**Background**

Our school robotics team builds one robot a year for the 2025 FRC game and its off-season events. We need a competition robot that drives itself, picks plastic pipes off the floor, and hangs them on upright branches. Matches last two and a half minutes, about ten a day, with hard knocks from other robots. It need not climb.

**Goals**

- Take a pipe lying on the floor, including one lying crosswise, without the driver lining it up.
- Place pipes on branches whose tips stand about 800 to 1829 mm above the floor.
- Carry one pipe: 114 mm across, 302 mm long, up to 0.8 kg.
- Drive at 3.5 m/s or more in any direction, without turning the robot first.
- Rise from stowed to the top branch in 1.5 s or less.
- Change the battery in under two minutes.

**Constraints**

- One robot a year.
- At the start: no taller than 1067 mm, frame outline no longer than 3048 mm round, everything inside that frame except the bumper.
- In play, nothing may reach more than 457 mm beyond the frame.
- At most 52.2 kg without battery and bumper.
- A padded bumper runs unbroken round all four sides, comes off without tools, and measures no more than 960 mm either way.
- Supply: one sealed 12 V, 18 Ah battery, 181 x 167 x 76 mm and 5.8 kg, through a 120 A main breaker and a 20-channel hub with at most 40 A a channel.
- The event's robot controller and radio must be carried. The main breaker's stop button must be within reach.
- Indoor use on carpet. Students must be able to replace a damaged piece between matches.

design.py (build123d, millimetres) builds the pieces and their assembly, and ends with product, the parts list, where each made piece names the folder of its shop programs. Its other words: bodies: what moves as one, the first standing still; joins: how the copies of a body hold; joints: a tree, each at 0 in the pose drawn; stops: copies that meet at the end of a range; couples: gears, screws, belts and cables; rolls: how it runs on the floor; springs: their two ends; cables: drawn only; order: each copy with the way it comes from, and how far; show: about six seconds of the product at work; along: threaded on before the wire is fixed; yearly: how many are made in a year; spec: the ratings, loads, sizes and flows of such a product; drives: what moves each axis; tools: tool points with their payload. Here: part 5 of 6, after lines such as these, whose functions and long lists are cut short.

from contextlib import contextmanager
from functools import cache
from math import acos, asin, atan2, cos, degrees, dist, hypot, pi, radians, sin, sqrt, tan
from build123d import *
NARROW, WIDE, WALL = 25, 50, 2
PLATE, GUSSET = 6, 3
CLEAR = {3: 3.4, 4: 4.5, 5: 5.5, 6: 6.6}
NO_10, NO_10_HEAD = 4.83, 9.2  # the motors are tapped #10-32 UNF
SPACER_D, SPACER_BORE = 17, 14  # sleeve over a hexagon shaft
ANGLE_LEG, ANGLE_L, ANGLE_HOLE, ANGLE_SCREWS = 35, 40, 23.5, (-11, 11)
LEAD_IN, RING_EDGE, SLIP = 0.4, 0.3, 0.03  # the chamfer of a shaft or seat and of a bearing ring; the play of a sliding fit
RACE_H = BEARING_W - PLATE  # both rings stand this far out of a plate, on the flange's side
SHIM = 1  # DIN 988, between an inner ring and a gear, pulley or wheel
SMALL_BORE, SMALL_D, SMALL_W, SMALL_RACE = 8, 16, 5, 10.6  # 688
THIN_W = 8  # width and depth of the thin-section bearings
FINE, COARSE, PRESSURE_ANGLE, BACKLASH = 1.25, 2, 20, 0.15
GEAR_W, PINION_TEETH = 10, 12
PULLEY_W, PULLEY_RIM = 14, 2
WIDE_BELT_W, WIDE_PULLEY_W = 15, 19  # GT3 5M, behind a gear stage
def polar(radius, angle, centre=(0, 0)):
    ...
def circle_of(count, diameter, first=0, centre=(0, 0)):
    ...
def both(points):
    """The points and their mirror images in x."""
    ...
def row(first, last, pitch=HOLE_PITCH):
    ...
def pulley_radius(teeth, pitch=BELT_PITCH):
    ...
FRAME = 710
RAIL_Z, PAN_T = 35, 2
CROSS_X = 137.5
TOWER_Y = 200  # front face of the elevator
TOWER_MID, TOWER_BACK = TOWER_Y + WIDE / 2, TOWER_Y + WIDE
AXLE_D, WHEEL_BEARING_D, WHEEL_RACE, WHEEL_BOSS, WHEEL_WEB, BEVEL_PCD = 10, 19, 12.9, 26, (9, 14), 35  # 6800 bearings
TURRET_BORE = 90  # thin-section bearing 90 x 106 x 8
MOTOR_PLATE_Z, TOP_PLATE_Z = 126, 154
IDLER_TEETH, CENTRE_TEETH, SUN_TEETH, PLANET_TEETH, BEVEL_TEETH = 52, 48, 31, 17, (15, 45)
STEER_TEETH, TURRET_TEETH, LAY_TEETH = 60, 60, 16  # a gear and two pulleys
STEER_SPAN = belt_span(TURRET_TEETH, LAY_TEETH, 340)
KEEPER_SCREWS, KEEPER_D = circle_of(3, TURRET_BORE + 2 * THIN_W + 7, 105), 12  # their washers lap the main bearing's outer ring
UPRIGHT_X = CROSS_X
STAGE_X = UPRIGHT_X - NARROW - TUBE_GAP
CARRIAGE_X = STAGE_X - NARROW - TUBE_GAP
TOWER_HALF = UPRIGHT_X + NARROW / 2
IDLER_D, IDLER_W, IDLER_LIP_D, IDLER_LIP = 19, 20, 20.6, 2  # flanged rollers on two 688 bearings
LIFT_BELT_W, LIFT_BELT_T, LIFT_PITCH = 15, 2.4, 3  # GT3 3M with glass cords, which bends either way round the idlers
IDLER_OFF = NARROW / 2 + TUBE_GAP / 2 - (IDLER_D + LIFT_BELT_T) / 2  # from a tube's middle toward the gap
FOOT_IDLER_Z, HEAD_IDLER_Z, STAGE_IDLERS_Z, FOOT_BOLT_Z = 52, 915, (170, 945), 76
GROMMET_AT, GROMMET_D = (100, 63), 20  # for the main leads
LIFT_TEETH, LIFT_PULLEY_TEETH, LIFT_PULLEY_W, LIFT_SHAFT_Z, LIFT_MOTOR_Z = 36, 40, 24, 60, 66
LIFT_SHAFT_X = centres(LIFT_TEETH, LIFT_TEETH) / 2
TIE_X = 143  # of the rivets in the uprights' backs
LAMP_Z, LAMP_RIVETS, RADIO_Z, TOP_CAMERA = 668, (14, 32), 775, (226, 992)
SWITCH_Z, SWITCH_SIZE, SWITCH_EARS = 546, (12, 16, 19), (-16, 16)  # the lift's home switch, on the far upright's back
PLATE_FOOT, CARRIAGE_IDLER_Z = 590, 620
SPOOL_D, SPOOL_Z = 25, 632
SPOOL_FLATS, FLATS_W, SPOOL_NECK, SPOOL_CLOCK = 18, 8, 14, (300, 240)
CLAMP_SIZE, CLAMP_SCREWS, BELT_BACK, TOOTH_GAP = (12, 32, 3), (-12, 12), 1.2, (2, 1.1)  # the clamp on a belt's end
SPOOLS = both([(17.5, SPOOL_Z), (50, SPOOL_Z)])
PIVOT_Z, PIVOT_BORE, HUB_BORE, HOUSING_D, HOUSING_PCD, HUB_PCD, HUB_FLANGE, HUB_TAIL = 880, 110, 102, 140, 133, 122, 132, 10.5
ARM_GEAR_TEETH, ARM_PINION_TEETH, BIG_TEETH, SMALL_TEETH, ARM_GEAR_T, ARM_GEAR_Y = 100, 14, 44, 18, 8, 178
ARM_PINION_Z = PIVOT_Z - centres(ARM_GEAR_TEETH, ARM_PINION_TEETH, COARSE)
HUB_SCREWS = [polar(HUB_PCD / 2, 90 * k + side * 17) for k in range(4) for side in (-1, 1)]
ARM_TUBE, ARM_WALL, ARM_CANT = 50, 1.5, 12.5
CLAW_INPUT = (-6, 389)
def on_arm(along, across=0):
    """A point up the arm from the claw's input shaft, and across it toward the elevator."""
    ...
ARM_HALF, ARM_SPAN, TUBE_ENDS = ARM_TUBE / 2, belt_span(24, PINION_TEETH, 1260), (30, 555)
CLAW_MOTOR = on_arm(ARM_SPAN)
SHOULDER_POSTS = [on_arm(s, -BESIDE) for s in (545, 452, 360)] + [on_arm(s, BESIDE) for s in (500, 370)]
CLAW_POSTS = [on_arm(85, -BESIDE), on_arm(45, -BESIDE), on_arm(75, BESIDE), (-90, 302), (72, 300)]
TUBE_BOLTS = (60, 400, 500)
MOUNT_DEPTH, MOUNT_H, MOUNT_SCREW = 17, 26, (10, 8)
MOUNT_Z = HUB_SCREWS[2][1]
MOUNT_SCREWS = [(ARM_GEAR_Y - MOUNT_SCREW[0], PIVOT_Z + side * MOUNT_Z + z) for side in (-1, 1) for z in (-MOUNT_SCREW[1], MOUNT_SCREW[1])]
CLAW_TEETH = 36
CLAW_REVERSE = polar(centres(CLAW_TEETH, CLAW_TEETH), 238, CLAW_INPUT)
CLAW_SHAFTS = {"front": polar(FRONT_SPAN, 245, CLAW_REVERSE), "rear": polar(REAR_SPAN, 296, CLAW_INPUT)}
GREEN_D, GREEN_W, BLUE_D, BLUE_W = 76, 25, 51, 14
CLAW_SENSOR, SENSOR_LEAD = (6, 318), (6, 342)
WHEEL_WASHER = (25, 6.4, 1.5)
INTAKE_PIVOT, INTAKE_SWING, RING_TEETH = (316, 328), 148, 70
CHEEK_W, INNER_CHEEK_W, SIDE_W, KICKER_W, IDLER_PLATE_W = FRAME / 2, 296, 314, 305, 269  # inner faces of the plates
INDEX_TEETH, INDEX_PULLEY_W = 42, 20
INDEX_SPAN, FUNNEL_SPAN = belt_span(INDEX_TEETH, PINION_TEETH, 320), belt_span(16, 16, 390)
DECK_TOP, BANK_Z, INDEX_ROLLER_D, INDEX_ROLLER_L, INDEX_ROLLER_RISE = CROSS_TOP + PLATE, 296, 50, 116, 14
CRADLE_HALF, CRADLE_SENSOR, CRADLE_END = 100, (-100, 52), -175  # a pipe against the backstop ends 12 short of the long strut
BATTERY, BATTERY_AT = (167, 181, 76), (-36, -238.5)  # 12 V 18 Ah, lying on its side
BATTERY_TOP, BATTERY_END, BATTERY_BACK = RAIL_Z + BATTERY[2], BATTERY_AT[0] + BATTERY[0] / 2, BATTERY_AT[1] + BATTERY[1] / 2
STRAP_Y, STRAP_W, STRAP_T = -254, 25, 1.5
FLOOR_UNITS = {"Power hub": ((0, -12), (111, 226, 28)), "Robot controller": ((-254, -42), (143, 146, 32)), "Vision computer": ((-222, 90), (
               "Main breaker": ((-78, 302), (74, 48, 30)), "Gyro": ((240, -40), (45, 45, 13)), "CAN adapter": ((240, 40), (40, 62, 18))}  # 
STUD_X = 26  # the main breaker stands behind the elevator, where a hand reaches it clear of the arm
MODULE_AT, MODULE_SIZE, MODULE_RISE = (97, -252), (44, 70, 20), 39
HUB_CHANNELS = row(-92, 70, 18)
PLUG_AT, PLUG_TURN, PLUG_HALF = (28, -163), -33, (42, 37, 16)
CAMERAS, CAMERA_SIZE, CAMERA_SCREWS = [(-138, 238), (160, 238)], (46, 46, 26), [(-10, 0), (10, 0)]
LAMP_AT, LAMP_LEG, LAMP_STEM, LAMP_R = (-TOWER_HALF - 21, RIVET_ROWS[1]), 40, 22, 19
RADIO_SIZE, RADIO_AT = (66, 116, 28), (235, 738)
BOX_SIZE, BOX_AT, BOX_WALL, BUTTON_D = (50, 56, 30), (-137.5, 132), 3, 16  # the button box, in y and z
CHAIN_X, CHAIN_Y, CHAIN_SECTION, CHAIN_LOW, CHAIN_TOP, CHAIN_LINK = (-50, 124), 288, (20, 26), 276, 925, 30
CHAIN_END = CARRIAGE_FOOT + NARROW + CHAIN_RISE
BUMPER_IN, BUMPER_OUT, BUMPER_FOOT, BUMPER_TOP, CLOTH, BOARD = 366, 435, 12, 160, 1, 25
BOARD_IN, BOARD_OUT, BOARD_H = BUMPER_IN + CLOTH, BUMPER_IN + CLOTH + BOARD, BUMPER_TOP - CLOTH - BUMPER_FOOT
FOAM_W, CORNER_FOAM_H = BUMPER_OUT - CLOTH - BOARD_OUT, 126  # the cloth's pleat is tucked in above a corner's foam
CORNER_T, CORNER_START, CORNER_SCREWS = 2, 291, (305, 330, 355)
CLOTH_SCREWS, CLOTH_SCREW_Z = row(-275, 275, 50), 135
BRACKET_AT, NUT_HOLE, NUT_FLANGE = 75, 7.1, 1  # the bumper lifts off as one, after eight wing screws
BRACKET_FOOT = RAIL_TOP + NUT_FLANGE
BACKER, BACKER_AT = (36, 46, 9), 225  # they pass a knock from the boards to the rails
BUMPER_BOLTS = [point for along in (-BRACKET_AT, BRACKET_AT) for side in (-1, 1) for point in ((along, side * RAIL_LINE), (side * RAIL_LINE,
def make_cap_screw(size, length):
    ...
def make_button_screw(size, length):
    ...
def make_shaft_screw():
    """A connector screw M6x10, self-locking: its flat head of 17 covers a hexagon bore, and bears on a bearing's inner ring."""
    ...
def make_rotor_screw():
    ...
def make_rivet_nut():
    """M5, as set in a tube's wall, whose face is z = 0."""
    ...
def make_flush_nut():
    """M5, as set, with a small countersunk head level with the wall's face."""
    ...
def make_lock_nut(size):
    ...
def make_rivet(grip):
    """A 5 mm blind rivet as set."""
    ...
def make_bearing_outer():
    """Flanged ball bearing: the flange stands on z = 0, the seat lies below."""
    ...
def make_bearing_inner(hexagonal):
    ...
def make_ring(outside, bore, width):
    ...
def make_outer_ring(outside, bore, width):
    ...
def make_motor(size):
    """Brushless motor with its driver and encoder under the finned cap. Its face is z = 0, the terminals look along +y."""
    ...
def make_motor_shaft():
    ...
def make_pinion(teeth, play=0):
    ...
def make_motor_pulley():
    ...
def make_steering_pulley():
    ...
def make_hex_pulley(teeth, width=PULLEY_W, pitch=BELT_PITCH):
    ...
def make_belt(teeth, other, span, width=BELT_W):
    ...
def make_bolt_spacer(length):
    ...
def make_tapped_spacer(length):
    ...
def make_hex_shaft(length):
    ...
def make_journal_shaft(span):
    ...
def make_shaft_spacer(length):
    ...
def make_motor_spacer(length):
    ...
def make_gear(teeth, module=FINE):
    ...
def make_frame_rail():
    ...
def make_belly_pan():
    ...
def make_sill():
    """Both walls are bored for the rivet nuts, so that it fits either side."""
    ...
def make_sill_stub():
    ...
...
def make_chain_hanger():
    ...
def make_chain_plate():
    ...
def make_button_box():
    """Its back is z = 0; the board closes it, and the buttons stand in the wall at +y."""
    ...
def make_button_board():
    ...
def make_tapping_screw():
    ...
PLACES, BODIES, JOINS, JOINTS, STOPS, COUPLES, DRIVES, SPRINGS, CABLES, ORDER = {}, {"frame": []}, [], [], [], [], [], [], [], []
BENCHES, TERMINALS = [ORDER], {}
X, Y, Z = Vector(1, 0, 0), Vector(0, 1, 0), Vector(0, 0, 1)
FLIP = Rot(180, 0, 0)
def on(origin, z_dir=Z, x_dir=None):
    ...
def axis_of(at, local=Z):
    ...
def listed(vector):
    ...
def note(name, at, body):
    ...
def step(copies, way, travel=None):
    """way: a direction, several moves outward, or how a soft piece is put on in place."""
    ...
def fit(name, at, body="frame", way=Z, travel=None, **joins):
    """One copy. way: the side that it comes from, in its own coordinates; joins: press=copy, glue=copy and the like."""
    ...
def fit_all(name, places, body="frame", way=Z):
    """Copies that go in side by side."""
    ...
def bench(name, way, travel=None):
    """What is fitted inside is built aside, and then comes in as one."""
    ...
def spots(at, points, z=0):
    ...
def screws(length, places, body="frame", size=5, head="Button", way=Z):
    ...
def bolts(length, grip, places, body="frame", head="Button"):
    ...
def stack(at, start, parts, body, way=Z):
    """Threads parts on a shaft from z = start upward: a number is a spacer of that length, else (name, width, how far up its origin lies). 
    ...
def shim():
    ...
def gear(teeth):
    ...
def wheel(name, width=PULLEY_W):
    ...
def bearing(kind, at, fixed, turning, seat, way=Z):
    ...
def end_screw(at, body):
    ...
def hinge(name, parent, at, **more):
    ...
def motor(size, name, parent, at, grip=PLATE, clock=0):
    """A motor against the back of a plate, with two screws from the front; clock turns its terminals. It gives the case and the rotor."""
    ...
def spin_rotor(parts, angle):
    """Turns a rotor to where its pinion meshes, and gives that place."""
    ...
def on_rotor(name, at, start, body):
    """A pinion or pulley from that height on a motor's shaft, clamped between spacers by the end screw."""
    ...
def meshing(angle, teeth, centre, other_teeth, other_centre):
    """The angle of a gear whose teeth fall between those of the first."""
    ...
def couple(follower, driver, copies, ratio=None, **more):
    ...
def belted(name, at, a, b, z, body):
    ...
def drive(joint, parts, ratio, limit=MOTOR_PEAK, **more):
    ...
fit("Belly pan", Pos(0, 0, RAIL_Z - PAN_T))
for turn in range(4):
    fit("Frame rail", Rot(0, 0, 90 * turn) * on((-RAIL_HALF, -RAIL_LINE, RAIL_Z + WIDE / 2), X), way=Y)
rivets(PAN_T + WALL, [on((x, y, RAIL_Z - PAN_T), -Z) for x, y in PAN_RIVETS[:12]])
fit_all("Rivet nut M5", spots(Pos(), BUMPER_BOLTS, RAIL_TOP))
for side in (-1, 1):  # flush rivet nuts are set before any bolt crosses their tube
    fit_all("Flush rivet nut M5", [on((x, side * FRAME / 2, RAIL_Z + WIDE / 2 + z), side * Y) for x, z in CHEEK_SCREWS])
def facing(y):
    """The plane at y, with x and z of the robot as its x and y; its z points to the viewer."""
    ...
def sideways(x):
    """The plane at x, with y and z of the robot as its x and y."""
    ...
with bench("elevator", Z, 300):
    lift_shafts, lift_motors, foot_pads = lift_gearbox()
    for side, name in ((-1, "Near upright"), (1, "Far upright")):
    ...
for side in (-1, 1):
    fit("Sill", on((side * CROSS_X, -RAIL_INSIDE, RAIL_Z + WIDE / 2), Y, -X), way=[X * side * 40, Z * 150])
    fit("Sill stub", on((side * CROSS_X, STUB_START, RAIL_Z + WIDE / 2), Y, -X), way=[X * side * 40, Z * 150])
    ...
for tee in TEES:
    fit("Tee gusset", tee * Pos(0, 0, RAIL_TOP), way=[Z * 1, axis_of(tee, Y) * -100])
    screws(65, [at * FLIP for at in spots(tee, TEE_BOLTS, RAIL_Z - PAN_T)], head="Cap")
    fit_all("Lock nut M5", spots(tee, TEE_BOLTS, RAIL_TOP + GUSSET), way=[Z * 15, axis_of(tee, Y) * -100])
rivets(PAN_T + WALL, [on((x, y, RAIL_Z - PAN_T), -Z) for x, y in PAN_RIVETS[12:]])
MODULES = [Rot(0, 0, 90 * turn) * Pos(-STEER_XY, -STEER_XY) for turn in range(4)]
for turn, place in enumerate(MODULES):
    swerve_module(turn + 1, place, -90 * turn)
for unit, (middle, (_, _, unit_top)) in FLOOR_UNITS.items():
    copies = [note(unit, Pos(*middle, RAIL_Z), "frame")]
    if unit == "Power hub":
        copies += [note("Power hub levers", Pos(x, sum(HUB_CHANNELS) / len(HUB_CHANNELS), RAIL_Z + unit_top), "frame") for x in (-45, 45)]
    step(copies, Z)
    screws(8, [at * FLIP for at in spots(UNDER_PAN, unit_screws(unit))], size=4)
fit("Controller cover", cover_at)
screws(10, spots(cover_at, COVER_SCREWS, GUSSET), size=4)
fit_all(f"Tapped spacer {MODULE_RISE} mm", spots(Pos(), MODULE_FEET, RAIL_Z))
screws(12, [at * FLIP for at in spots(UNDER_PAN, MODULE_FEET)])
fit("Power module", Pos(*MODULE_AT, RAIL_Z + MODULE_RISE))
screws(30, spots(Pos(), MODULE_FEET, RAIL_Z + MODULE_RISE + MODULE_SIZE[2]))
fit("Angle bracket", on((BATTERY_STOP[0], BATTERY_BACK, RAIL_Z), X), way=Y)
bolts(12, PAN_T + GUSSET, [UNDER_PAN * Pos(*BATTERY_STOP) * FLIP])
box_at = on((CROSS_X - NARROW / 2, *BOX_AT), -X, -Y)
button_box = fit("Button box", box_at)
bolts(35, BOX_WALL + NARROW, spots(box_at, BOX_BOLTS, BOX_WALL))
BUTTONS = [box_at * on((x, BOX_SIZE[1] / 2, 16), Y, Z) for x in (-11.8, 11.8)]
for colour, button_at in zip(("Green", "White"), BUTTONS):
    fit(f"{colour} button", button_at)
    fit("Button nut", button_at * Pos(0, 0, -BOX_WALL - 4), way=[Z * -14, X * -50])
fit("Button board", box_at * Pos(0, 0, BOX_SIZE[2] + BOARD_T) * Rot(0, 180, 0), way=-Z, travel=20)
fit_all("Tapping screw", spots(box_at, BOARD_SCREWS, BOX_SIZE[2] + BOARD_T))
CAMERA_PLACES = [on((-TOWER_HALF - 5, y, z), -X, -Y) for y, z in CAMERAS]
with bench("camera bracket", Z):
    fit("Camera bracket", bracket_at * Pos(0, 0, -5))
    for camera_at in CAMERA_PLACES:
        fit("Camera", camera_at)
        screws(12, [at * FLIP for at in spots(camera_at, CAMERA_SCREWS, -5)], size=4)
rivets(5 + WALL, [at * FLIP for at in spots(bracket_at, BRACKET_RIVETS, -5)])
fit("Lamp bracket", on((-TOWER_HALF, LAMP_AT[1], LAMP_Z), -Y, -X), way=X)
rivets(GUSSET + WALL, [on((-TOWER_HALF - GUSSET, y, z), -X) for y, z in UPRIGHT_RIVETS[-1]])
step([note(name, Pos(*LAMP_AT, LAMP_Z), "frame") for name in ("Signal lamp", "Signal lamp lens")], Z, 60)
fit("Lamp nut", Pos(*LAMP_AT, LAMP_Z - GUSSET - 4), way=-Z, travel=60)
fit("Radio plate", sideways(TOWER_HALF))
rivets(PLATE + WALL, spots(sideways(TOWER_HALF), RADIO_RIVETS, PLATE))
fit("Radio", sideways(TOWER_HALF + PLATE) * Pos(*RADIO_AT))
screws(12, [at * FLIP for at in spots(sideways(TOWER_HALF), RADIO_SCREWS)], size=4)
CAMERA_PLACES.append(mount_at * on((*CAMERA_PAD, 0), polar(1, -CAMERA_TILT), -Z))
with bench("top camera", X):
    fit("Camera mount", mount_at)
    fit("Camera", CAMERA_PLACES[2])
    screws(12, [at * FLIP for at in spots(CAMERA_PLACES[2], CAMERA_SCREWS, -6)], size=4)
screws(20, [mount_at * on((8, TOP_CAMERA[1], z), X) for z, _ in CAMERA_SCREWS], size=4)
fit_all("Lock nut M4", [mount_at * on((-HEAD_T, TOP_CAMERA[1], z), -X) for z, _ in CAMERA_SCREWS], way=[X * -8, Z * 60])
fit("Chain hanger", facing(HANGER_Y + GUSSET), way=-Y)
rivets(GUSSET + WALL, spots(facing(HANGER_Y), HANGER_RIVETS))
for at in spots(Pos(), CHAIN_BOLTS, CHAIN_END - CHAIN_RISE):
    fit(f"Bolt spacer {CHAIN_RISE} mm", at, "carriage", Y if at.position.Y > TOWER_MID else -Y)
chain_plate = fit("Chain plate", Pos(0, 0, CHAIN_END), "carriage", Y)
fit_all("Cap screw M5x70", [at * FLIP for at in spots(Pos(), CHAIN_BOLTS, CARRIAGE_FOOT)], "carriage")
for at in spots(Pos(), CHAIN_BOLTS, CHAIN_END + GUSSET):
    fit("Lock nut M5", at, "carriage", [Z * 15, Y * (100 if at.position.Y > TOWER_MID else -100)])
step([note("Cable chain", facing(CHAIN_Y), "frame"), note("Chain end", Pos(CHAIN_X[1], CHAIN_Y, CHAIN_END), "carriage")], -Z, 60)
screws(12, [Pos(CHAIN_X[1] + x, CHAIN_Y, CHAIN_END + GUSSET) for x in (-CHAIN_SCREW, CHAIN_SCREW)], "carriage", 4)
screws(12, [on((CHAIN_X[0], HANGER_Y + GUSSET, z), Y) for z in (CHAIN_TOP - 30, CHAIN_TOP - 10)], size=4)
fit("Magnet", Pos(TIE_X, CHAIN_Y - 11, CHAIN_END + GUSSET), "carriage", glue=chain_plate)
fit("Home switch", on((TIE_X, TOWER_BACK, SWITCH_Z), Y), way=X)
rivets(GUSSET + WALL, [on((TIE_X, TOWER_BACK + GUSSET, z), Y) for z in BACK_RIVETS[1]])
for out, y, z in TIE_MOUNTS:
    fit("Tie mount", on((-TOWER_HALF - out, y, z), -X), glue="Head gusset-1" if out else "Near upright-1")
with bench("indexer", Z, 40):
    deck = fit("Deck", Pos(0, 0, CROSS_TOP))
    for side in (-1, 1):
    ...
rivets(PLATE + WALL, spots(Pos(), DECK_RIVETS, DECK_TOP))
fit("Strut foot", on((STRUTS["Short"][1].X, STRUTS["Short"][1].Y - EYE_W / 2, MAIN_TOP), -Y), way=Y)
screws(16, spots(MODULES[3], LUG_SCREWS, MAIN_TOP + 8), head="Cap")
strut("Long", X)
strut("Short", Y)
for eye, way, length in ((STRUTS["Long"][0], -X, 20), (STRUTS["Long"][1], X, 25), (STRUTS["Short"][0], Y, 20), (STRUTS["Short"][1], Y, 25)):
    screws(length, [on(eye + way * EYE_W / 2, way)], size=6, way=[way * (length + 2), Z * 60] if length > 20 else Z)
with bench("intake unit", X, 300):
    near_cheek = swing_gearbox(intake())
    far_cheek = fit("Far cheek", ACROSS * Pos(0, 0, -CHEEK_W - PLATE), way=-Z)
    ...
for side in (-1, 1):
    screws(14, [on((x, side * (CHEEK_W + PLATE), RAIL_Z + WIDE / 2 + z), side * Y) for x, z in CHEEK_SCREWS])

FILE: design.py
# ---------------------------------------------------------------- Arm and claw
def arm():
    body, middle, up_the_arm = "arm", sideways(0), Vector(0, *polar(1, 90 - ARM_CANT))
    outer, race = ARM_HALF + PLATE, ARM_HALF + PLATE + RACE_H
    small, large, claw_gear = wheel("Pulley 16T"), wheel("Pulley 24T"), gear(CLAW_TEETH)
    wheel_stack = [3, wheel("Blue wheel", BLUE_W), small, 19]
    shafts = {"claw input": (CLAW_INPUT, 0, [3, large, small, 6, claw_gear, 3]),
              "claw reverse": (CLAW_REVERSE, meshing(0, CLAW_TEETH, CLAW_INPUT, CLAW_TEETH, CLAW_REVERSE), [17, small, 6, claw_gear, 3]),
              "claw": (CLAW_SHAFTS["rear"], 0, wheel_stack), "claw front": (CLAW_SHAFTS["front"], 0, wheel_stack)}
    places = {name: middle * Pos(*centre) * Rot(0, 0, angle) for name, (centre, angle, _) in shafts.items()}
    near = fit("Claw plate", middle * Pos(0, 0, -outer), body)
    fit("Pipe sensor", middle * Pos(*CLAW_SENSOR, -ARM_HALF), body)
    screws(12, [at * FLIP for at in spots(middle, circle_of(2, 18, 0, CLAW_SENSOR), -outer)], body, 3)
    fit("Arm tube", on((0, *on_arm(TUBE_ENDS[0])), up_the_arm, X), body, X)
    fit("Shoulder plate", middle * Pos(0, 0, -outer), body, -Z)
    parts = motor("X60", "claw motor", body, middle * Pos(*CLAW_MOTOR, -outer) * Rot(0, 0, 180 - ARM_CANT))
    arm_belt_x = 3 + PULLEY_W / 2 - ARM_HALF
    first = on_rotor("Motor pulley", spin_rotor(parts, 0), outer + arm_belt_x - PULLEY_W / 2, "claw motor")
    on_shaft, reach = {}, {name: race + (SHIM + GREEN_W) * (stacked is wheel_stack) for name, (_, _, stacked) in shafts.items()}
    for name, at in places.items():
        hinge(name, body, at)
        bearing("Hex", at * Pos(0, 0, -outer) * FLIP, body, name, near)
        fit(f"Hex shaft {2 * reach[name]:g} mm", at * Pos(0, 0, -reach[name]), name)
        on_shaft[name] = stack(at, -ARM_HALF, shafts[name][2], name)
    long_belt = belted("Arm belt", middle, CLAW_INPUT, CLAW_MOTOR, arm_belt_x, body)
    rear_belt = belted("Rear claw belt", middle, CLAW_INPUT, CLAW_SHAFTS["rear"], arm_belt_x + PULLEY_W, body)
    front_belt = belted("Front claw belt", middle, CLAW_REVERSE, CLAW_SHAFTS["front"], arm_belt_x + PULLEY_W, body)
    # Three of the spacers go through the carbon tube, between the belt's runs, and keep the bolts from crushing it
    fit_all(f"Bolt spacer {ARM_TUBE} mm", spots(middle, SHOULDER_POSTS + CLAW_POSTS + [on_arm(s) for s in TUBE_BOLTS], -ARM_HALF), body)
    far = fit("Claw plate", middle * Pos(0, 0, ARM_HALF), body)
    fit("Shoulder plate", middle * Pos(0, 0, ARM_HALF), body)
    bolts(70, 2 * outer, spots(middle, SHOULDER_POSTS + CLAW_POSTS + [on_arm(s) for s in TUBE_BOLTS], outer), body, "Cap")
    for name, at in places.items():
        bearing("Hex", at * Pos(0, 0, outer), body, name, far)
        for end in (at, at * FLIP):
            if reach[name] > race:
                stack(end, race, [shim(), wheel("Green wheel", GREEN_W), ("Wheel washer", WHEEL_WASHER[2], 0)], name)
            end_screw(end * Pos(0, 0, reach[name] + WHEEL_WASHER[2] * (reach[name] > race)), name)
    couple("claw input", "claw", [on_shaft["claw"][1], on_shaft["claw input"][1]], belt=rear_belt)
    couple("claw motor", "claw input", [on_shaft["claw input"][0], first], belt=long_belt)
    couple("claw reverse", "claw input", [on_shaft["claw reverse"][1], on_shaft["claw input"][2]], -1)
    couple("claw front", "claw reverse", [on_shaft["claw reverse"][0], on_shaft["claw front"][1]], belt=front_belt)
    drive("claw", parts, 24 / PINION_TEETH)


for side in (-1, 1):
    mount_at = facing(ARM_GEAR_Y) * Pos(0, PIVOT_Z + side * MOUNT_Z)
    fit("Arm mount", mount_at, "arm")
    screws(30, spots(mount_at, both([(HUB_SCREWS[2][0], 0)]), MOUNT_DEPTH), "arm", 4, "Cap")
with bench("arm", -Y, 100):
    arm()
for side in (-1, 1):
    screws(16, [on((side * (ARM_HALF + PLATE), y, z), side * X) for y, z in MOUNT_SCREWS], "arm")


# ---------------------------------------------------------------- Bumper
SIDES = [Rot(0, 0, 90 * turn) for turn in range(4)]
for turn, turned_by in enumerate(SIDES):
    for at in spots(turned_by * facing(-FRAME / 2), both([(BACKER_AT, RAIL_Z + WIDE / 2)])):
        if turn % 2 or at.position.X < 0:  # the intake's cheeks do that job at the other two places
            fit("Bumper backer", at, glue=f"Frame rail-{turn + 1}")
with bench("bumper", [Z * 700, Y * 10, Z * 450]):  # on its way it steps aside for the bridge
    boards = [fit("Bumper board", turned_by * facing(-BOARD_IN), way=Y) for turned_by in SIDES]
    foams = [fit("Bumper foam", turned_by * Pos(0, -BOARD_OUT - FOAM_W / 2, BUMPER_FOOT + BOARD_H / 2), glue=board) for turned_by, board in zip(SIDES, boards)]
    for turned_by, foam in zip(SIDES, foams):
        fit("Corner foam", turned_by * Pos(BOARD_OUT, -BOARD_OUT, BUMPER_FOOT) * Rot(0, 0, -90), glue=foam)
    fit_all("Corner plate", [turned_by * Pos(0, 0, BUMPER_TOP - CLOTH - CORNER_T) for turned_by in SIDES])
    cover = fit("Bumper cover", Pos())
    fit_all("Corner screw", [turned_by * Pos(x, y, BUMPER_TOP) for turned_by in SIDES for x, y in both([(along, -BOARD_IN - BOARD / 2) for along in CORNER_SCREWS])])
    for turned_by in SIDES:
        fit("Bumper hem", turned_by * Pos(0, 0, BUMPER_FOOT - CLOTH), way=-Z, sew=cover)
        fit_all("Cloth screw", [turned_by * on((x, -BUMPER_IN, CLOTH_SCREW_Z), Y) for x in CLOTH_SCREWS])
        fit_all("Angle bracket", [turned_by * on((x, -BUMPER_IN, BRACKET_FOOT), X) for x in (-BRACKET_AT, BRACKET_AT)], way=X)
        fit_all("Cloth screw", [turned_by * on((x, GUSSET - BUMPER_IN, z), Y) for x, z in both([(BRACKET_AT + x, BRACKET_FOOT + ANGLE_HOLE) for x in ANGLE_SCREWS])])
fit_all("Wing screw", [at * Rot(0, 0, 90 * (abs(at.position.X) > BRACKET_AT + 1)) for at in spots(Pos(), BUMPER_BOLTS, BRACKET_FOOT + GUSSET)])


# ---------------------------------------------------------------- The battery goes in last
battery = fit("Battery", Pos(*BATTERY_AT, RAIL_Z), rests="Belly pan-1")
fit("Battery strap", Pos(BATTERY_AT[0], STRAP_Y), way="threaded", tie=battery)
PLUG_PLACE = Pos(*PLUG_AT, BATTERY_TOP) * Rot(0, 0, PLUG_TURN)
step([note("Battery plug", PLUG_PLACE, "frame"), note("Robot plug", PLUG_PLACE * Rot(0, 0, 180), "frame")], Z)
JOINS.append(["Robot plug-1", battery, "rests"])


# ---------------------------------------------------------------- Wires and lift belts
# Cable ties hold the looms to the holes in the tubes and plates, and each lead ends in its maker's plug or a ring lug; these are left off
RED, DARK, YELLOW, WHITE = "#c0392b plastic", "black rubber", "#c9c95a plastic", "#e8e8e8 plastic"
MOTOR_LEADS, PAIR, SIGNAL, USB = [(4, RED), (4, DARK), (2.5, YELLOW)], [(2, RED), (2, DARK)], [(2.5, YELLOW)], [(3.5, DARK)]


def socket(point, way, body="frame"):
    return body, on(point, way)


def loom(wires, start, via, end):
    """Wires (diameter, finish) side by side from one socket to another. A name among the points is the body that carries the next ones."""
    body, stops = start[0], [(start[0], start[1].position)]
    for item in via:
        if isinstance(item, str):
            body = item
        else:
            stops.append((body, Vector(item)))
    stops.append((end[0], end[1].position))
    points = [point for _, point in stops]
    ways = [axis_of(start[1]), *(((b - a).normalized() / (b - a).length + (c - b).normalized() / (c - b).length).normalized() for a, b, c in zip(points, points[1:], points[2:])), -axis_of(end[1])]
    sides = [axis_of(start[1], X)]
    for way in ways[1:]:
        sides.append((sides[-1] - way * sides[-1].dot(way)).normalized())
    spread = 0.58 * wires[0][0] * (len(wires) > 1)
    for k, (diameter, finish) in enumerate(wires):
        a, b = polar(spread, 360 * k / len(wires))
        CABLES.append({"d": diameter, "finish": finish, "through": [[body, listed(point + side * a + way.cross(side) * b), listed(way)] for (body, point), way, side in zip(stops, ways, sides)]})


def unit_socket(name, way, along=0, height=10):
    (x, y), (length, width, _) = FLOOR_UNITS[name]
    return socket(Vector(x + way.X * length / 2, y + way.Y * width / 2, RAIL_Z + height) + (Y if way.X else X) * along, way)


def channel(side, number):
    return unit_socket("Power hub", side * X, HUB_CHANNELS[number] - FLOOR_UNITS["Power hub"][0][1], 16)


def over_sill(side, number):
    return [(side * 96, HUB_CHANNELS[number], 74), (side * CROSS_X, HUB_CHANNELS[number], 101)]


def feed(name, side, number, via, wires=MOTOR_LEADS):
    loom(wires, channel(side, number), over_sill(side, number) + via, TERMINALS[name] if isinstance(name, str) else name)


def stud(side, way):
    (x, y), (_, _, height) = FLOOR_UNITS["Main breaker"]
    return socket(Vector(x + side * STUD_X, y, RAIL_Z + height + 6) + way * 5, way)


def through_grommets(side):
    return [(side * GROMMET_AT[0], y, GROMMET_AT[1]) for y in (TOWER_Y - 14, TOWER_MID, TOWER_BACK + 8)]


def plug_lead(end, pole):
    return "frame", PLUG_PLACE * on((end * PLUG_HALF[0], pole * 8, PLUG_HALF[2] / 2), end * X)


def battery_post(side):
    return socket((BATTERY_END - 2, BATTERY_AT[1] + side * (BATTERY[1] / 2 - 12), BATTERY_TOP - 20), X)


def camera_socket(number):
    return "frame", CAMERA_PLACES[number] * on((0, -CAMERA_SIZE[1] / 2, 12), -Y)


# Battery, plug, main breaker and hub
loom([(8, RED)], battery_post(-1), [(78, -312, 102), (84, -290, 128), (72, -255, 134), (88, -215, 124)], plug_lead(1, 1))
loom([(8, DARK)], battery_post(1), [(84, -165, 97), (104, -192, 104), (92, -206, 118)], plug_lead(1, -1))
loom([(8, RED)], plug_lead(-1, 1), [(-26, -108, 121), (-56, -30, 123), (-68, 70, 122), (-96, 140, 92), *through_grommets(-1), (-102, 280, 70)], stud(-1, -Y))
loom([(8, RED)], stud(1, X), [(20, 304, 68), (78, 298, 63), *through_grommets(1)[::-1], (96, 140, 92), (76, 70, 122), (70, -60, 122), (80, -112, 92), (72, -136, 58), (42, -141, 48)], unit_socket("Power hub", -Y, 16, 13))
loom([(8, DARK)], plug_lead(-1, -1), [(-36, -128, 110), (-54, -136, 78), (-36, -141, 52)], unit_socket("Power hub", -Y, -14, 13))

# Swerve modules: each motor's pair and CAN lead, and the encoder's lead to the steering motor
for turn, place in enumerate(MODULES):
    east, north = (1 if v > 0 else -1 for v in (place.position.X, place.position.Y))
    inner, outer = f"steering gear {turn + 1} motor", f"drive idler {turn + 1} motor"
    encoder_way = [(place * Pos(*point)).position for point in ((40, 40, 166), (78, 66, 163), (102, 70, 130), (118, 56, 85))]
    loom(SIGNAL, ("frame", place * Rot(0, 0, -45) * on((0, 24, TOP_PLATE_Z + PLATE + 5), Y)), encoder_way, TERMINALS[inner])
    inner, outer = (outer, inner) if turn % 2 else (inner, outer)
    feed(inner, east, 0 if north < 0 else 8, [(east * 166, north * 120, 96), (east * 166, north * 225, 74)])
    feed(outer, east, 1 if north < 0 else 7, [(east * 186, north * 98, 100), (east * 222, north * 146, 82)])

# Lift, indexer and intake
for side, name in ((1, "lift motor 1"), (-1, "lift motor 2")):
    loom(MOTOR_LEADS, channel(side, 9), [(side * 92, 78, 54), (side * 110, 112, 62)], TERMINALS[name])
for side, number, name in ((-1, 3, "near indexer motor"), (1, 5, "far indexer motor")):
    feed(name, 1, number, [(182, side * 60, 108), (208, side * 160, 122), (236, side * 174, 180), (240, side * 170, 220)])
feed("swing motor", 1, 2, [(172, -100, 112), (172, -176, 130), (170, -220, 188), (174, -232, 226)])
feed("roller motor", 1, 6, [(170, 90, 112), (176, 188, 128), (204, 232, 205), (262, 270, 278), "intake", (292, 264, 300), (266, 253, 300)])
loom(SIGNAL, socket((INTAKE_PIVOT[0] - 17, CHEEK_W - 7, INTAKE_PIVOT[1]), -X), [(250, 347, 290), (170, 340, 176), (146, 326, 120), (110, 322, 104), (-110, 322, 104), (-150, 322, 108), (-158, 296, 140), (-172, 240, 138), (-178, 190, 104), (-270, 110, 60)],
     unit_socket("Robot controller", Y, -40))

# Up the near upright, through the cable chain and the hollow pivot
UP_THE_TOWER = [(-166, 130, 108), (-163, 205, 135), (-160, 214, 300), (-160, 211, 540), (-160, 211, 720), (-164, 226, 880), (-166, 262, 975), (-162, 276, 1010), (-146, 284, 1011), (-131, 290, 980)]


def through_chain(shift, lane):
    left, right = CHAIN_X
    radius, y = (right - left) / 2, CHAIN_Y + lane
    loop = [(x, y, z) for x, z in (polar(radius, a, (left + radius, CHAIN_LOW + radius)) for a in row(180, 360, 30))]
    return [*((x - shift, y + lane, z + shift * (z > 1000)) for x, y, z in UP_THE_TOWER), (-85, y, 958), (left - 6, y, 946), (left, y, CHAIN_TOP), (left, y, CHAIN_TOP - 30), (left, y, loop[0][2] + 30), *loop, (right, y, loop[0][2] + 30),
            "carriage", (right, y, CHAIN_END - 30), (right, y, CHAIN_END + 10)]


feed("arm motor", -1, 5, [*through_chain(0, 4.7), (100, 296, 592), (36, 298, 622)])
feed("claw motor", -1, 6, [*through_chain(7, -4.7), (98, 279, 620), (62, 268, 770), (18, 266, 866), (-20, 226, 876), "arm", (-38, 184, 874), (-48, 140, 866), (-80, 108, 890)])
loom(SIGNAL, TERMINALS["claw motor"], [(-84, 100, 896), (-54, 90, 850), (-40, 77, 780), (-37, 60, 700), (-37, 20, 480), (-42, 20, 380), (-38, *SENSOR_LEAD), (-24, *SENSOR_LEAD)], socket((-ARM_HALF + 6, CLAW_SENSOR[0], CLAW_SENSOR[1] + 10), Z, "arm"))
loom(SIGNAL, socket((0, TOWER_BACK - 7, ARM_PINION_Z - 17), -Z, "carriage"), [(-8, 242, 736), (-20, 243, 725), (-23.5, 252, 715.5), (-27, 266, 716), (-34, 284, 690), (-30, 296, 660), (-14, 298, 638)], TERMINALS["arm motor"])


# Radio, cameras and lamp
def across_the_top(lane):
    """Up the near upright, under the bridge, and up its face behind the chain plate's track."""
    up = [(x - lane, y - 9 + lane / 2, z + lane / 2) for x, y, z in UP_THE_TOWER[1:]]
    under = [(x, y + lane, z) for x, y, z in ((-112, 308, 948), (-84, 319, 947), (-20, 319, 948), (42, 318, 948))]
    over = [(x, y, z + lane * (x > 70)) for x, y, z in ((62, 308, 950), (90, 308, 964), (120, 308, 982), (140, 308, 1005), (154, 308, 1010))]
    return [*up, *under, *over, (168 + lane, 302, 1000 + lane), (174 + lane, 276, 965)]


radio_top = TOWER_HALF + PLATE + 16, RADIO_AT[0], RADIO_AT[1] + RADIO_SIZE[1] / 2
feed(socket(radio_top, Z), -1, 4, [(-166, 121, 108), *across_the_top(0), (172, 245, 860)], [(3, RED), (3, DARK)])
loom(USB, unit_socket("Robot controller", Y, 20), [(-240, 37, 70), (-200, 60, 90), *across_the_top(5), (176, 255, 860)], socket(Vector(radio_top) + Y * 18, Z))
loom(USB, unit_socket("Vision computer", X, 30), [(-172, 128, 70), *across_the_top(9)[:-2], (170, 303, 1006), (180, 276, 965), (187, 246, 906)], camera_socket(2))
loom([(3, YELLOW)], socket((TIE_X + SWITCH_SIZE[0] / 2, TOWER_BACK + 10, SWITCH_Z), X), [(160, 258, 520), (158, 256, 240), (160, 280, 176), (140, 304, 134), (110, 316, 104), (-110, 316, 104), (-142, 314, 112), (-160, 290, 146),
     (-176, 238, 144), (-184, 190, 108), (-280, 110, 64)], unit_socket("Robot controller", Y, -52))
loom(USB, unit_socket("Vision computer", X, -30), [(-172, 40, 60), (-172, -60, 130), (-168, -132, 180)], camera_socket(0))
loom(USB, unit_socket("Vision computer", X, 0), [(-174, 104, 62), (-172, 156, 170)], camera_socket(1))
loom(PAIR, unit_socket("Robot controller", Y, 0), [(-262, 70, 62), (-246, 150, 96), (-180, 205, 140), (-168, 222, 300), (-176, 228, 540), (-172, 238, 600)], socket((*LAMP_AT, LAMP_Z - 32), -Z))

# Controller, small units and buttons
feed(unit_socket("Robot controller", X, -14, 20), -1, 2, [(-164, -56, 80)], [(2.5, RED), (2.5, DARK), (2.5, YELLOW)])
feed(unit_socket("Vision computer", X, -42), -1, 3, [(-168, 0, 84), (-172, 40, 54)], PAIR)
loom(USB, unit_socket("Robot controller", Y, -20), [(-274, 60, 46)], unit_socket("Vision computer", -X, -10))
feed(socket((MODULE_AT[0], MODULE_AT[1] + MODULE_SIZE[1] / 2, RAIL_Z + MODULE_RISE + 10), Y), 1, 4, [(160, -50, 104), (160, -170, 96), (128, -196, 92), (108, -200, 86)], [(3, RED), (3, DARK)])
loom([*PAIR, *SIGNAL], socket((MODULE_AT[0] + MODULE_SIZE[0] / 2, MODULE_AT[1] + 20, RAIL_Z + MODULE_RISE + 16), X), [(150, -222, 94), (176, -150, 70), (196, -60, 46)], unit_socket("Gyro", -X, 0, 7))
loom([*PAIR, *SIGNAL], unit_socket("Gyro", Y, 0, 7), [], unit_socket("CAN adapter", -Y, 0, 7))
loom(USB, unit_socket("CAN adapter", -X), [(190, 36, 60), (CROSS_X, 25, 110), (0, 25, 108), (-CROSS_X, 25, 110), (-166, 20, 76)], unit_socket("Robot controller", X, 55, 20))
loom([*PAIR, *SIGNAL], socket((CRADLE_SENSOR[0], CRADLE_SENSOR[1] + 10, DECK_TOP + 6), Y), [(-100, 98, 155), (-96, 112, 142), (-60, 116, 74), (-30, 114, 52)], unit_socket("Power hub", Y, -15, 14))
board_socket = lambda x, y: ("frame", box_at * Pos(x, y, BOX_SIZE[2]) * FLIP)
loom(USB, board_socket(0, -12), [(box_at * Pos(*point)).position for point in ((0, -22, 20.5), (0, -31, 20))] + [(96, -118, 84), (40, -112, 92), (-CROSS_X, -108, 108), (-164, -102, 74)], unit_socket("Robot controller", X, -55, 20))
for button_at, x in zip(BUTTONS, (-11.8, 11.8)):
    for pole, colour in ((-1, WHITE), (1, DARK)):
        terminal = (box_at * Pos(x + pole * 3.5, BOX_SIZE[1] / 2 - 16, 16)).position
        loom([(1.2, colour)], socket(terminal, -axis_of(button_at)), [(box_at * Pos(x + pole * 2.5, 4, 20)).position], board_socket(x + pole * 1.27, 0))


def lift_belt(side, strand):
    """One strand of a belt. It is clamped to a spool at each end, and runs round each pulley (body, x, z, radius, angle on, angle off)."""
    drum, idler, spool = (d / 2 + LIFT_BELT_T / 2 + 0.1 for d in (2 * pulley_radius(LIFT_PULLEY_TEETH, LIFT_PITCH), IDLER_D, SPOOL_D))
    wraps = [("carriage", *SPOOLS[1], spool, SPOOL_CLOCK[0] - 310, 180), ("frame", LIFT_SHAFT_X, LIFT_SHAFT_Z, drum, 180, 270), ("frame", UPRIGHT_X - IDLER_OFF, FOOT_IDLER_Z, idler, 270, 360),
             ("frame", UPRIGHT_X - IDLER_OFF, HEAD_IDLER_Z, idler, 0, 180), ("stage", STAGE_X + IDLER_OFF, STAGE_IDLERS_Z[0], idler, 360, 180), ("stage", STAGE_X - IDLER_OFF, STAGE_IDLERS_Z[1], idler, 0, 180),
             ("carriage", CARRIAGE_X + IDLER_OFF, CARRIAGE_IDLER_Z, idler, 360, 207), ("carriage", *SPOOLS[3], spool, 27, SPOOL_CLOCK[1] - 50)]
    clamped = SPOOL_FLATS / 2 - BELT_BACK / 2
    wraps = [("carriage", *SPOOLS[1], clamped, SPOOL_CLOCK[0], SPOOL_CLOCK[0] + 1), *wraps, ("carriage", *SPOOLS[3], clamped, SPOOL_CLOCK[1] - 1, SPOOL_CLOCK[1])]
    through = []
    for body, x, z, radius, on_at, off_at in wraps:
        driven = radius == drum
        steps = round(abs(off_at - on_at) / (45 if driven else 90))
        for k in range(steps + 1):
            angle = on_at + (off_at - on_at) * k / max(steps, 1)
            (a, b), (u, v) = polar(radius, angle, (x, z)), polar(1, angle + (90 if off_at > on_at else -90))
            in_mesh = driven and k == 1 and strand == 0
            through.append([f"lift shaft {1 if side > 0 else 2}" if in_mesh else body, listed((side * a, TOWER_MID + strand, b)), listed((side * u, 0, v))])
    CABLES.append({"d": LIFT_BELT_T, "finish": DARK, "through": through})


for side in (-1, 1):
    for strand in row(-6, 6, 3):
        lift_belt(side, strand)


if __name__ == "__main__":
    assembly = Compound(children=[
        *[at * make_belly_pan() for at in PLACES["Belly pan"]],  # Belly pan
        *[at * make_frame_rail() for at in PLACES["Frame rail"]],  # Frame rail
        *[at * make_rivet(4) for at in PLACES["Rivet grip 4"]],  # Rivet grip 4
        *[at * make_rivet_nut() for at in PLACES["Rivet nut M5"]],  # Rivet nut M5
        *[at * make_flush_nut() for at in PLACES["Flush rivet nut M5"]],  # Flush rivet nut M5
        *[at * make_lift_motor_plate() for at in PLACES["Lift motor plate"]],  # Lift motor plate
        *[at * make_grommet() for at in PLACES["Grommet"]],  # Grommet
        *[at * make_stop_pad() for at in PLACES["Stop pad"]],  # Stop pad
        *[at * make_bearing_outer() for at in PLACES["Round bearing outer"]],  # Round bearing outer
        *[at * make_bearing_inner(False) for at in PLACES["Round bearing inner"]],  # Round bearing inner
        *[at * make_motor("X60") for at in PLACES["X60 motor"]],  # X60 motor
        *[at * make_motor_shaft() for at in PLACES["X60 rotor"]],  # X60 rotor
        *[at * make_button_screw(NO_10, 12.7) for at in PLACES["Motor screw"]],  # Motor screw
        *[at * make_motor_spacer(5) for at in PLACES["Motor spacer 5 mm"]],  # Motor spacer 5 mm
        *[at * make_pinion(PINION_TEETH, SLIP) for at in PLACES["Motor pinion"]],  # Motor pinion
        *[at * make_motor_spacer(7) for at in PLACES["Motor spacer 7 mm"]],  # Motor spacer 7 mm
        *[at * make_rotor_screw() for at in PLACES["Rotor screw"]],  # Rotor screw
        *[at * make_journal_shaft(46) for at in PLACES["Journal shaft 46 mm"]],  # Journal shaft 46 mm
        *[at * make_ring(20, SPACER_BORE, SHIM) for at in PLACES["Shim"]],  # Shim
        *[at * make_gear(36) for at in PLACES["Gear 36T"]],  # Gear 36T
        *[at * make_hex_pulley(LIFT_PULLEY_TEETH, LIFT_PULLEY_W, LIFT_PITCH) for at in PLACES["Lift pulley"]],  # Lift pulley
        *[at * make_shaft_spacer(11) for at in PLACES["Shaft spacer 11 mm"]],  # Shaft spacer 11 mm
        *[at * make_near_upright() for at in PLACES["Near upright"]],  # Near upright
        *[at * make_idler_roller() for at in PLACES["Idler roller"]],  # Idler roller

        *[at * make_outer_ring(SMALL_D, SMALL_RACE + 0.2, SMALL_W) for at in PLACES["Small bearing outer"]],  # Small bearing outer
        *[at * make_ring(SMALL_RACE, SMALL_BORE, SMALL_W) for at in PLACES["Small bearing inner"]],  # Small bearing inner
        *[at * make_idler_sleeve() for at in PLACES["Idler sleeve"]],  # Idler sleeve
        *[at * make_far_upright() for at in PLACES["Far upright"]],  # Far upright
        *[at * make_lift_back_plate() for at in PLACES["Lift back plate"]],  # Lift back plate
        *[at * make_cap_screw(5, 65) for at in PLACES["Cap screw M5x65"]],  # Cap screw M5x65
        *[at * make_stage_bar() for at in PLACES["Stage bar"]],  # Stage bar
        *[at * make_buffer() for at in PLACES["Rubber buffer"]],  # Rubber buffer
        *[at * make_stage_tube() for at in PLACES["Stage tube"]],  # Stage tube
        *[at * make_cap_screw(5, 60) for at in PLACES["Cap screw M5x60"]],  # Cap screw M5x60
        *[at * make_lock_nut(5) for at in PLACES["Lock nut M5"]],  # Lock nut M5
        *[at * make_button_screw(5, 12) for at in PLACES["Button screw M5x12"]],  # Button screw M5x12
        *[at * make_guide_block(1) for at in PLACES["Drilled guide block"]],  # Drilled guide block
        *[at * make_cam_follower() for at in PLACES["Cam follower"]],  # Cam follower
        *[at * make_guide_block(-1) for at in PLACES["Tapped guide block"]],  # Tapped guide block
        *[at * make_cap_screw(5, 70) for at in PLACES["Cap screw M5x70"]],  # Cap screw M5x70
        *[at * make_carriage_member() for at in PLACES["Carriage member"]],  # Carriage member
        *[at * make_tube_plug() for at in PLACES["Tube plug"]],  # Tube plug
        *[at * make_carriage_tube() for at in PLACES["Carriage tube"]],  # Carriage tube
        *[at * make_carriage_back_plate() for at in PLACES["Carriage back plate"]],  # Carriage back plate
        *[at * make_bearing_outer() for at in PLACES["Hex bearing outer"]],  # Hex bearing outer
        *[at * make_bearing_inner(True) for at in PLACES["Hex bearing inner"]],  # Hex bearing inner
        *[at * make_shaft_encoder() for at in PLACES["Shaft encoder"]],  # Shaft encoder
        *[at * make_encoder_hub() for at in PLACES["Shaft encoder hub"]],  # Shaft encoder hub
        *[at * make_button_screw(4, 12) for at in PLACES["Button screw M4x12"]],  # Button screw M4x12
        *[at * make_arm_motor_plate() for at in PLACES["Arm motor plate"]],  # Arm motor plate
        *[at * make_tapped_spacer(15) for at in PLACES["Tapped spacer 15 mm"]],  # Tapped spacer 15 mm
        *[at * make_journal_shaft(25) for at in PLACES["Journal shaft 25 mm"]],  # Journal shaft 25 mm
        *[at * make_gear(44) for at in PLACES["Gear 44T"]],  # Gear 44T
        *[at * make_shaft_spacer(3) for at in PLACES["Shaft spacer 3 mm"]],  # Shaft spacer 3 mm
        *[at * make_gear(18) for at in PLACES["Gear 18T"]],  # Gear 18T
        *[at * make_hex_shaft(81) for at in PLACES["Hex shaft 81 mm"]],  # Hex shaft 81 mm
        *[at * make_shaft_spacer(23) for at in PLACES["Shaft spacer 23 mm"]],  # Shaft spacer 23 mm
        *[at * make_pivot_housing() for at in PLACES["Pivot housing"]],  # Pivot housing
        *[at * make_outer_ring(PIVOT_BORE + 2 * THIN_W, PIVOT_BORE + THIN_W + 0.2, THIN_W) for at in PLACES["Pivot bearing outer"]],  # Pivot bearing outer
        *[at * make_ring(PIVOT_BORE + THIN_W, PIVOT_BORE, THIN_W) for at in PLACES["Pivot bearing inner"]],  # Pivot bearing inner
        *[at * make_dowel() for at in PLACES["Dowel pin"]],  # Dowel pin
        *[at * make_belt_spool() for at in PLACES["Belt spool"]],  # Belt spool
        *[at * make_belt_clamp() for at in PLACES["Belt clamp"]],  # Belt clamp
        *[at * make_button_screw(3, 8) for at in PLACES["Button screw M3x8"]],  # Button screw M3x8
        *[at * make_carriage_front_plate() for at in PLACES["Carriage front plate"]],  # Carriage front plate
        *[at * make_shaft_screw() for at in PLACES["Shaft screw, nylon patch"]],  # Shaft screw, nylon patch
        *[at * make_lock_bar() for at in PLACES["Lock bar"]],  # Lock bar
        *[at * make_pivot_hub() for at in PLACES["Pivot hub"]],  # Pivot hub
        *[at * make_circlip() for at in PLACES["Circlip"]],  # Circlip
        *[at * make_shaft_spacer(7) for at in PLACES["Shaft spacer 7 mm"]],  # Shaft spacer 7 mm
        *[at * make_gear(14, COARSE) for at in PLACES["Pinion 14T"]],  # Pinion 14T
        *[at * make_arm_gear() for at in PLACES["Arm gear"]],  # Arm gear
        *[at * make_bolt_spacer(46) for at in PLACES["Bolt spacer 46 mm"]],  # Bolt spacer 46 mm
        *[at * make_carriage_stop(5) for at in PLACES["Tapped carriage stop"]],  # Tapped carriage stop
        *[at * make_lift_pad() for at in PLACES["Lift pad"]],  # Lift pad
        *[at * make_carriage_stop(CLEAR[5]) for at in PLACES["Drilled carriage stop"]],  # Drilled carriage stop
        *[at * make_truss_plate() for at in PLACES["Truss plate"]],  # Truss plate
        *[at * make_button_screw(5, 16) for at in PLACES["Button screw M5x16"]],  # Button screw M5x16
        *[at * make_head_block(1) for at in PLACES["Drilled head block"]],  # Drilled head block
        *[at * make_head_block(-1) for at in PLACES["Tapped head block"]],  # Tapped head block
        *[at * make_head_gusset() for at in PLACES["Head gusset"]],  # Head gusset
        *[at * make_button_screw(5, 14) for at in PLACES["Button screw M5x14"]],  # Button screw M5x14
        *[at * make_rivet(8) for at in PLACES["Rivet grip 8"]],  # Rivet grip 8
        *[at * make_bridge() for at in PLACES["Bridge"]],  # Bridge
        *[at * make_cap_screw(5, 16) for at in PLACES["Cap screw M5x16"]],  # Cap screw M5x16
        *[at * make_long_lug() for at in PLACES["Long strut lug"]],  # Long strut lug
        *[at * make_rivet(PLATE + WALL) for at in PLACES["Steel rivet"]],  # Steel rivet
        *[at * make_short_lug() for at in PLACES["Short strut lug"]],  # Short strut lug
        *[at * make_sill() for at in PLACES["Sill"]],  # Sill
        *[at * make_sill_stub() for at in PLACES["Sill stub"]],  # Sill stub
        *[at * make_cross_rail() for at in PLACES["Cross rail"]],  # Cross rail
        *[at * make_post_gusset() for at in PLACES["Post gusset"]],  # Post gusset
        *[at * make_foot_gusset() for at in PLACES["Foot gusset"]],  # Foot gusset
        *[at * make_rivet(5) for at in PLACES["Rivet grip 5"]],  # Rivet grip 5
        *[at * make_button_screw(5, 35) for at in PLACES["Button screw M5x35"]],  # Button screw M5x35
        *[at * make_strut_foot() for at in PLACES["Strut foot"]],  # Strut foot
        *[at * make_cap_screw(5, 40) for at in PLACES["Cap screw M5x40"]],  # Cap screw M5x40
        *[at * make_tee_gusset() for at in PLACES["Tee gusset"]],  # Tee gusset
        *[at * make_module_main_plate() for at in PLACES["Module main plate"]],  # Module main plate
        *[at * make_outer_ring(TURRET_BORE + 2 * THIN_W, TURRET_BORE + THIN_W + 0.2, THIN_W) for at in PLACES["Turret bearing outer"]],  # Turret bearing outer
        *[at * make_ring(TURRET_BORE + THIN_W, TURRET_BORE, THIN_W) for at in PLACES["Turret bearing inner"]],  # Turret bearing inner
        *[at * make_ring(KEEPER_D, 4.3, 1) for at in PLACES["Keeper washer"]],  # Keeper washer
        *[at * make_button_screw(4, 10) for at in PLACES["Button screw M4x10"]],  # Button screw M4x10
        *[at * make_turret() for at in PLACES["Turret pulley"]],  # Turret pulley
        *[at * make_bevel_pinion() for at in PLACES["Bevel pinion"]],  # Bevel pinion
        *[at * make_pinion(PLANET_TEETH) for at in PLACES["Planet gear"]],  # Planet gear
        *[at * make_wheel_hub() for at in PLACES["Wheel hub"]],  # Wheel hub
        *[at * make_wheel_tread() for at in PLACES["Wheel tread"]],  # Wheel tread
        *[at * make_bevel_wheel() for at in PLACES["Bevel wheel"]],  # Bevel wheel
        *[at * make_cap_screw(4, 10) for at in PLACES["Cap screw M4x10"]],  # Cap screw M4x10
        *[at * make_outer_ring(WHEEL_BEARING_D, WHEEL_RACE + 0.2, SMALL_W) for at in PLACES["Wheel bearing outer"]],  # Wheel bearing outer
        *[at * make_ring(WHEEL_RACE, AXLE_D, SMALL_W) for at in PLACES["Wheel bearing inner"]],  # Wheel bearing inner
        *[at * make_wheel_axle() for at in PLACES["Wheel axle"]],  # Wheel axle
        *[at * make_axle_collar() for at in PLACES["Axle collar"]],  # Axle collar
        *[at * make_wheel_fork() for at in PLACES["Wheel fork"]],  # Wheel fork
        *[at * make_cap_screw(4, 30) for at in PLACES["Cap screw M4x30"]],  # Cap screw M4x30
        *[at * make_centre_post() for at in PLACES["Centre post"]],  # Centre post
        *[at * make_magnet() for at in PLACES["Magnet"]],  # Magnet
        *[at * make_bolt_spacer(31) for at in PLACES["Bolt spacer 31 mm"]],  # Bolt spacer 31 mm
        *[at * make_module_motor_plate() for at in PLACES["Module motor plate"]],  # Module motor plate
        *[at * make_steering_gear() for at in PLACES["Steering gear"]],  # Steering gear
        *[at * make_motor_spacer(3) for at in PLACES["Motor spacer 3 mm"]],  # Motor spacer 3 mm
        *[at * make_motor_spacer(9) for at in PLACES["Motor spacer 9 mm"]],  # Motor spacer 9 mm
        *[at * make_drive_idler() for at in PLACES["Drive idler gear"]],  # Drive idler gear
        *[at * make_motor_spacer(12) for at in PLACES["Motor spacer 12 mm"]],  # Motor spacer 12 mm
        *[at * make_steering_pulley() for at in PLACES["Steering pulley"]],  # Steering pulley
        *[at * make_centre_gear() for at in PLACES["Centre gear"]],  # Centre gear
        *[at * make_belt(TURRET_TEETH, LAY_TEETH, STEER_SPAN, WIDE_BELT_W) for at in PLACES["Steering belt"]],  # Steering belt
        *[at * make_spigot_post() for at in PLACES["Spigot post"]],  # Spigot post
        *[at * make_bolt_spacer(22) for at in PLACES["Bolt spacer 22 mm"]],  # Bolt spacer 22 mm
        *[at * make_module_top_plate() for at in PLACES["Module top plate"]],  # Module top plate
        *[at * make_cap_screw(5, 75) for at in PLACES["Cap screw M5x75"]],  # Cap screw M5x75
        *[at * make_button_screw(NO_10, 41.3) for at in PLACES["Long motor screw"]],  # Long motor screw
        *[at * make_encoder() for at in PLACES["Absolute encoder"]],  # Absolute encoder
        *[at * make_power_hub() for at in PLACES["Power hub"]],  # Power hub
        *[at * make_hub_levers() for at in PLACES["Power hub levers"]],  # Power hub levers
        *[at * make_button_screw(4, 8) for at in PLACES["Button screw M4x8"]],  # Button screw M4x8
        *[at * make_controller() for at in PLACES["Robot controller"]],  # Robot controller
        *[at * make_vision_computer() for at in PLACES["Vision computer"]],  # Vision computer
        *[at * make_main_breaker() for at in PLACES["Main breaker"]],  # Main breaker
        *[at * make_small_unit("Gyro") for at in PLACES["Gyro"]],  # Gyro
        *[at * make_small_unit("CAN adapter") for at in PLACES["CAN adapter"]],  # CAN adapter
        *[at * make_controller_cover() for at in PLACES["Controller cover"]],  # Controller cover
        *[at * make_tapped_spacer(39) for at in PLACES["Tapped spacer 39 mm"]],  # Tapped spacer 39 mm
        *[at * make_power_module() for at in PLACES["Power module"]],  # Power module
        *[at * make_button_screw(5, 30) for at in PLACES["Button screw M5x30"]],  # Button screw M5x30
        *[at * make_angle_bracket() for at in PLACES["Angle bracket"]],  # Angle bracket
        *[at * make_button_box() for at in PLACES["Button box"]],  # Button box
        *[at * make_push_button() for at in PLACES["Green button"]],  # Green button
        *[at * make_panel_nut(BUTTON_D) for at in PLACES["Button nut"]],  # Button nut
        *[at * make_push_button() for at in PLACES["White button"]],  # White button
        *[at * make_button_board() for at in PLACES["Button board"]],  # Button board
        *[at * make_tapping_screw() for at in PLACES["Tapping screw"]],  # Tapping screw
        *[at * make_camera_bracket() for at in PLACES["Camera bracket"]],  # Camera bracket
        *[at * make_camera() for at in PLACES["Camera"]],  # Camera
        *[at * make_rivet(7) for at in PLACES["Rivet grip 7"]],  # Rivet grip 7
        *[at * make_lamp_bracket() for at in PLACES["Lamp bracket"]],  # Lamp bracket
        *[at * make_lamp_body() for at in PLACES["Signal lamp"]],  # Signal lamp
        *[at * make_lamp_lens() for at in PLACES["Signal lamp lens"]],  # Signal lamp lens
        *[at * make_panel_nut(LAMP_STEM) for at in PLACES["Lamp nut"]],  # Lamp nut
        *[at * make_radio_plate() for at in PLACES["Radio plate"]],  # Radio plate
        *[at * make_radio() for at in PLACES["Radio"]],  # Radio
        *[at * make_camera_mount() for at in PLACES["Camera mount"]],  # Camera mount
        *[at * make_button_screw(4, 20) for at in PLACES["Button screw M4x20"]],  # Button screw M4x20
        *[at * make_lock_nut(4) for at in PLACES["Lock nut M4"]],  # Lock nut M4
        *[at * make_chain_hanger() for at in PLACES["Chain hanger"]],  # Chain hanger
        *[at * make_chain_plate() for at in PLACES["Chain plate"]],  # Chain plate
        *[at * make_cable_chain() for at in PLACES["Cable chain"]],  # Cable chain
        *[at * make_chain_end() for at in PLACES["Chain end"]],  # Chain end
        *[at * make_home_switch() for at in PLACES["Home switch"]],  # Home switch
        *[at * make_tie_mount() for at in PLACES["Tie mount"]],  # Tie mount
        *[at * make_deck() for at in PLACES["Deck"]],  # Deck
        *[at * make_cradle_rail() for at in PLACES["Cradle rail"]],  # Cradle rail
        *[at * make_tapped_spacer(41) for at in PLACES["Tapped spacer 41 mm"]],  # Tapped spacer 41 mm
        *[at * make_pipe_guide() for at in PLACES["Pipe guide"]],  # Pipe guide
        *[at * make_rivet(18) for at in PLACES["Rivet grip 18"]],  # Rivet grip 18
        *[at * make_backstop() for at in PLACES["Backstop"]],  # Backstop
        *[at * make_pipe_sensor() for at in PLACES["Pipe sensor"]],  # Pipe sensor
        *[at * make_button_screw(3, 12) for at in PLACES["Button screw M3x12"]],  # Button screw M3x12
        *[at * make_hex_shaft(184) for at in PLACES["Hex shaft 184 mm"]],  # Hex shaft 184 mm
        *[at * make_shaft_spacer(14) for at in PLACES["Shaft spacer 14 mm"]],  # Shaft spacer 14 mm
        *[at * make_index_roller() for at in PLACES["Indexer roller"]],  # Indexer roller
        *[at * make_hex_pulley(16) for at in PLACES["Pulley 16T"]],  # Pulley 16T
        *[at * make_hex_shaft(163) for at in PLACES["Hex shaft 163 mm"]],  # Hex shaft 163 mm
        *[at * make_belt(16, 16, FUNNEL_SPAN) for at in PLACES["Funnel belt"]],  # Funnel belt
        *[at * make_tapped_spacer(147) for at in PLACES["Tapped spacer 147 mm"]],  # Tapped spacer 147 mm
        *[at * make_bank_plate() for at in PLACES["Bank plate"]],  # Bank plate
        *[at * make_motor("X44") for at in PLACES["X44 motor"]],  # X44 motor
        *[at * make_motor_shaft() for at in PLACES["X44 rotor"]],  # X44 rotor
        *[at * make_motor_spacer(8) for at in PLACES["Motor spacer 8 mm"]],  # Motor spacer 8 mm
        *[at * make_motor_pulley() for at in PLACES["Motor pulley"]],  # Motor pulley
        *[at * make_index_pulley() for at in PLACES["Grey indexer pulley"]],  # Grey indexer pulley
        *[at * make_belt(INDEX_TEETH, PINION_TEETH, INDEX_SPAN) for at in PLACES["Indexer belt"]],  # Indexer belt
        *[at * make_index_pulley() for at in PLACES["White indexer pulley"]],  # White indexer pulley
        *[at * make_indexer_roof() for at in PLACES["Indexer roof"]],  # Indexer roof
        *[at * make_rivet(9) for at in PLACES["Rivet grip 9"]],  # Rivet grip 9
        *[at * make_strut_tube("Long") for at in PLACES["Long strut"]],  # Long strut
        *[at * make_strut_end() for at in PLACES["Strut end"]],  # Strut end
        *[at * make_rod_end() for at in PLACES["Rod end"]],  # Rod end
        *[at * make_rod_end_ball() for at in PLACES["Rod end ball"]],  # Rod end ball
        *[at * make_strut_tube("Short") for at in PLACES["Short strut"]],  # Short strut
        *[at * make_button_screw(6, 20) for at in PLACES["Button screw M6x20"]],  # Button screw M6x20
        *[at * make_button_screw(6, 25) for at in PLACES["Button screw M6x25"]],  # Button screw M6x25
        *[at * make_far_side_plate() for at in PLACES["Far side plate"]],  # Far side plate
        *[at * make_pivot_flange() for at in PLACES["Pivot flange"]],  # Pivot flange
        *[at * make_hex_shaft(726) for at in PLACES["Hex shaft 726 mm"]],  # Hex shaft 726 mm
        *[at * make_pivot_tube() for at in PLACES["Pivot tube"]],  # Pivot tube
        *[at * make_hex_shaft(24) for at in PLACES["Hex shaft 24 mm"]],  # Hex shaft 24 mm
        *[at * make_tapped_spacer(10) for at in PLACES["Tapped spacer 10 mm"]],  # Tapped spacer 10 mm
        *[at * make_kicker_arm() for at in PLACES["Kicker arm"]],  # Kicker arm
        *[at * make_hex_shaft(626) for at in PLACES["Hex shaft 626 mm"]],  # Hex shaft 626 mm
        *[at * make_kicker_tube() for at in PLACES["Kicker tube"]],  # Kicker tube
        *[at * make_kicker_hub() for at in PLACES["Kicker hub"]],  # Kicker hub
        *[at * make_grip_wrap() for at in PLACES["Grip wrap"]],  # Grip wrap
        *[at * make_hex_pulley(24) for at in PLACES["Pulley 24T"]],  # Pulley 24T
        *[at * make_kicker_bar() for at in PLACES["Kicker bar"]],  # Kicker bar
        *[at * make_shaft_spacer(9) for at in PLACES["Shaft spacer 9 mm"]],  # Shaft spacer 9 mm
        *[at * make_hex_shaft(662) for at in PLACES["Hex shaft 662 mm"]],  # Hex shaft 662 mm
        *[at * make_shaft_spacer(132) for at in PLACES["Shaft spacer 132 mm"]],  # Shaft spacer 132 mm
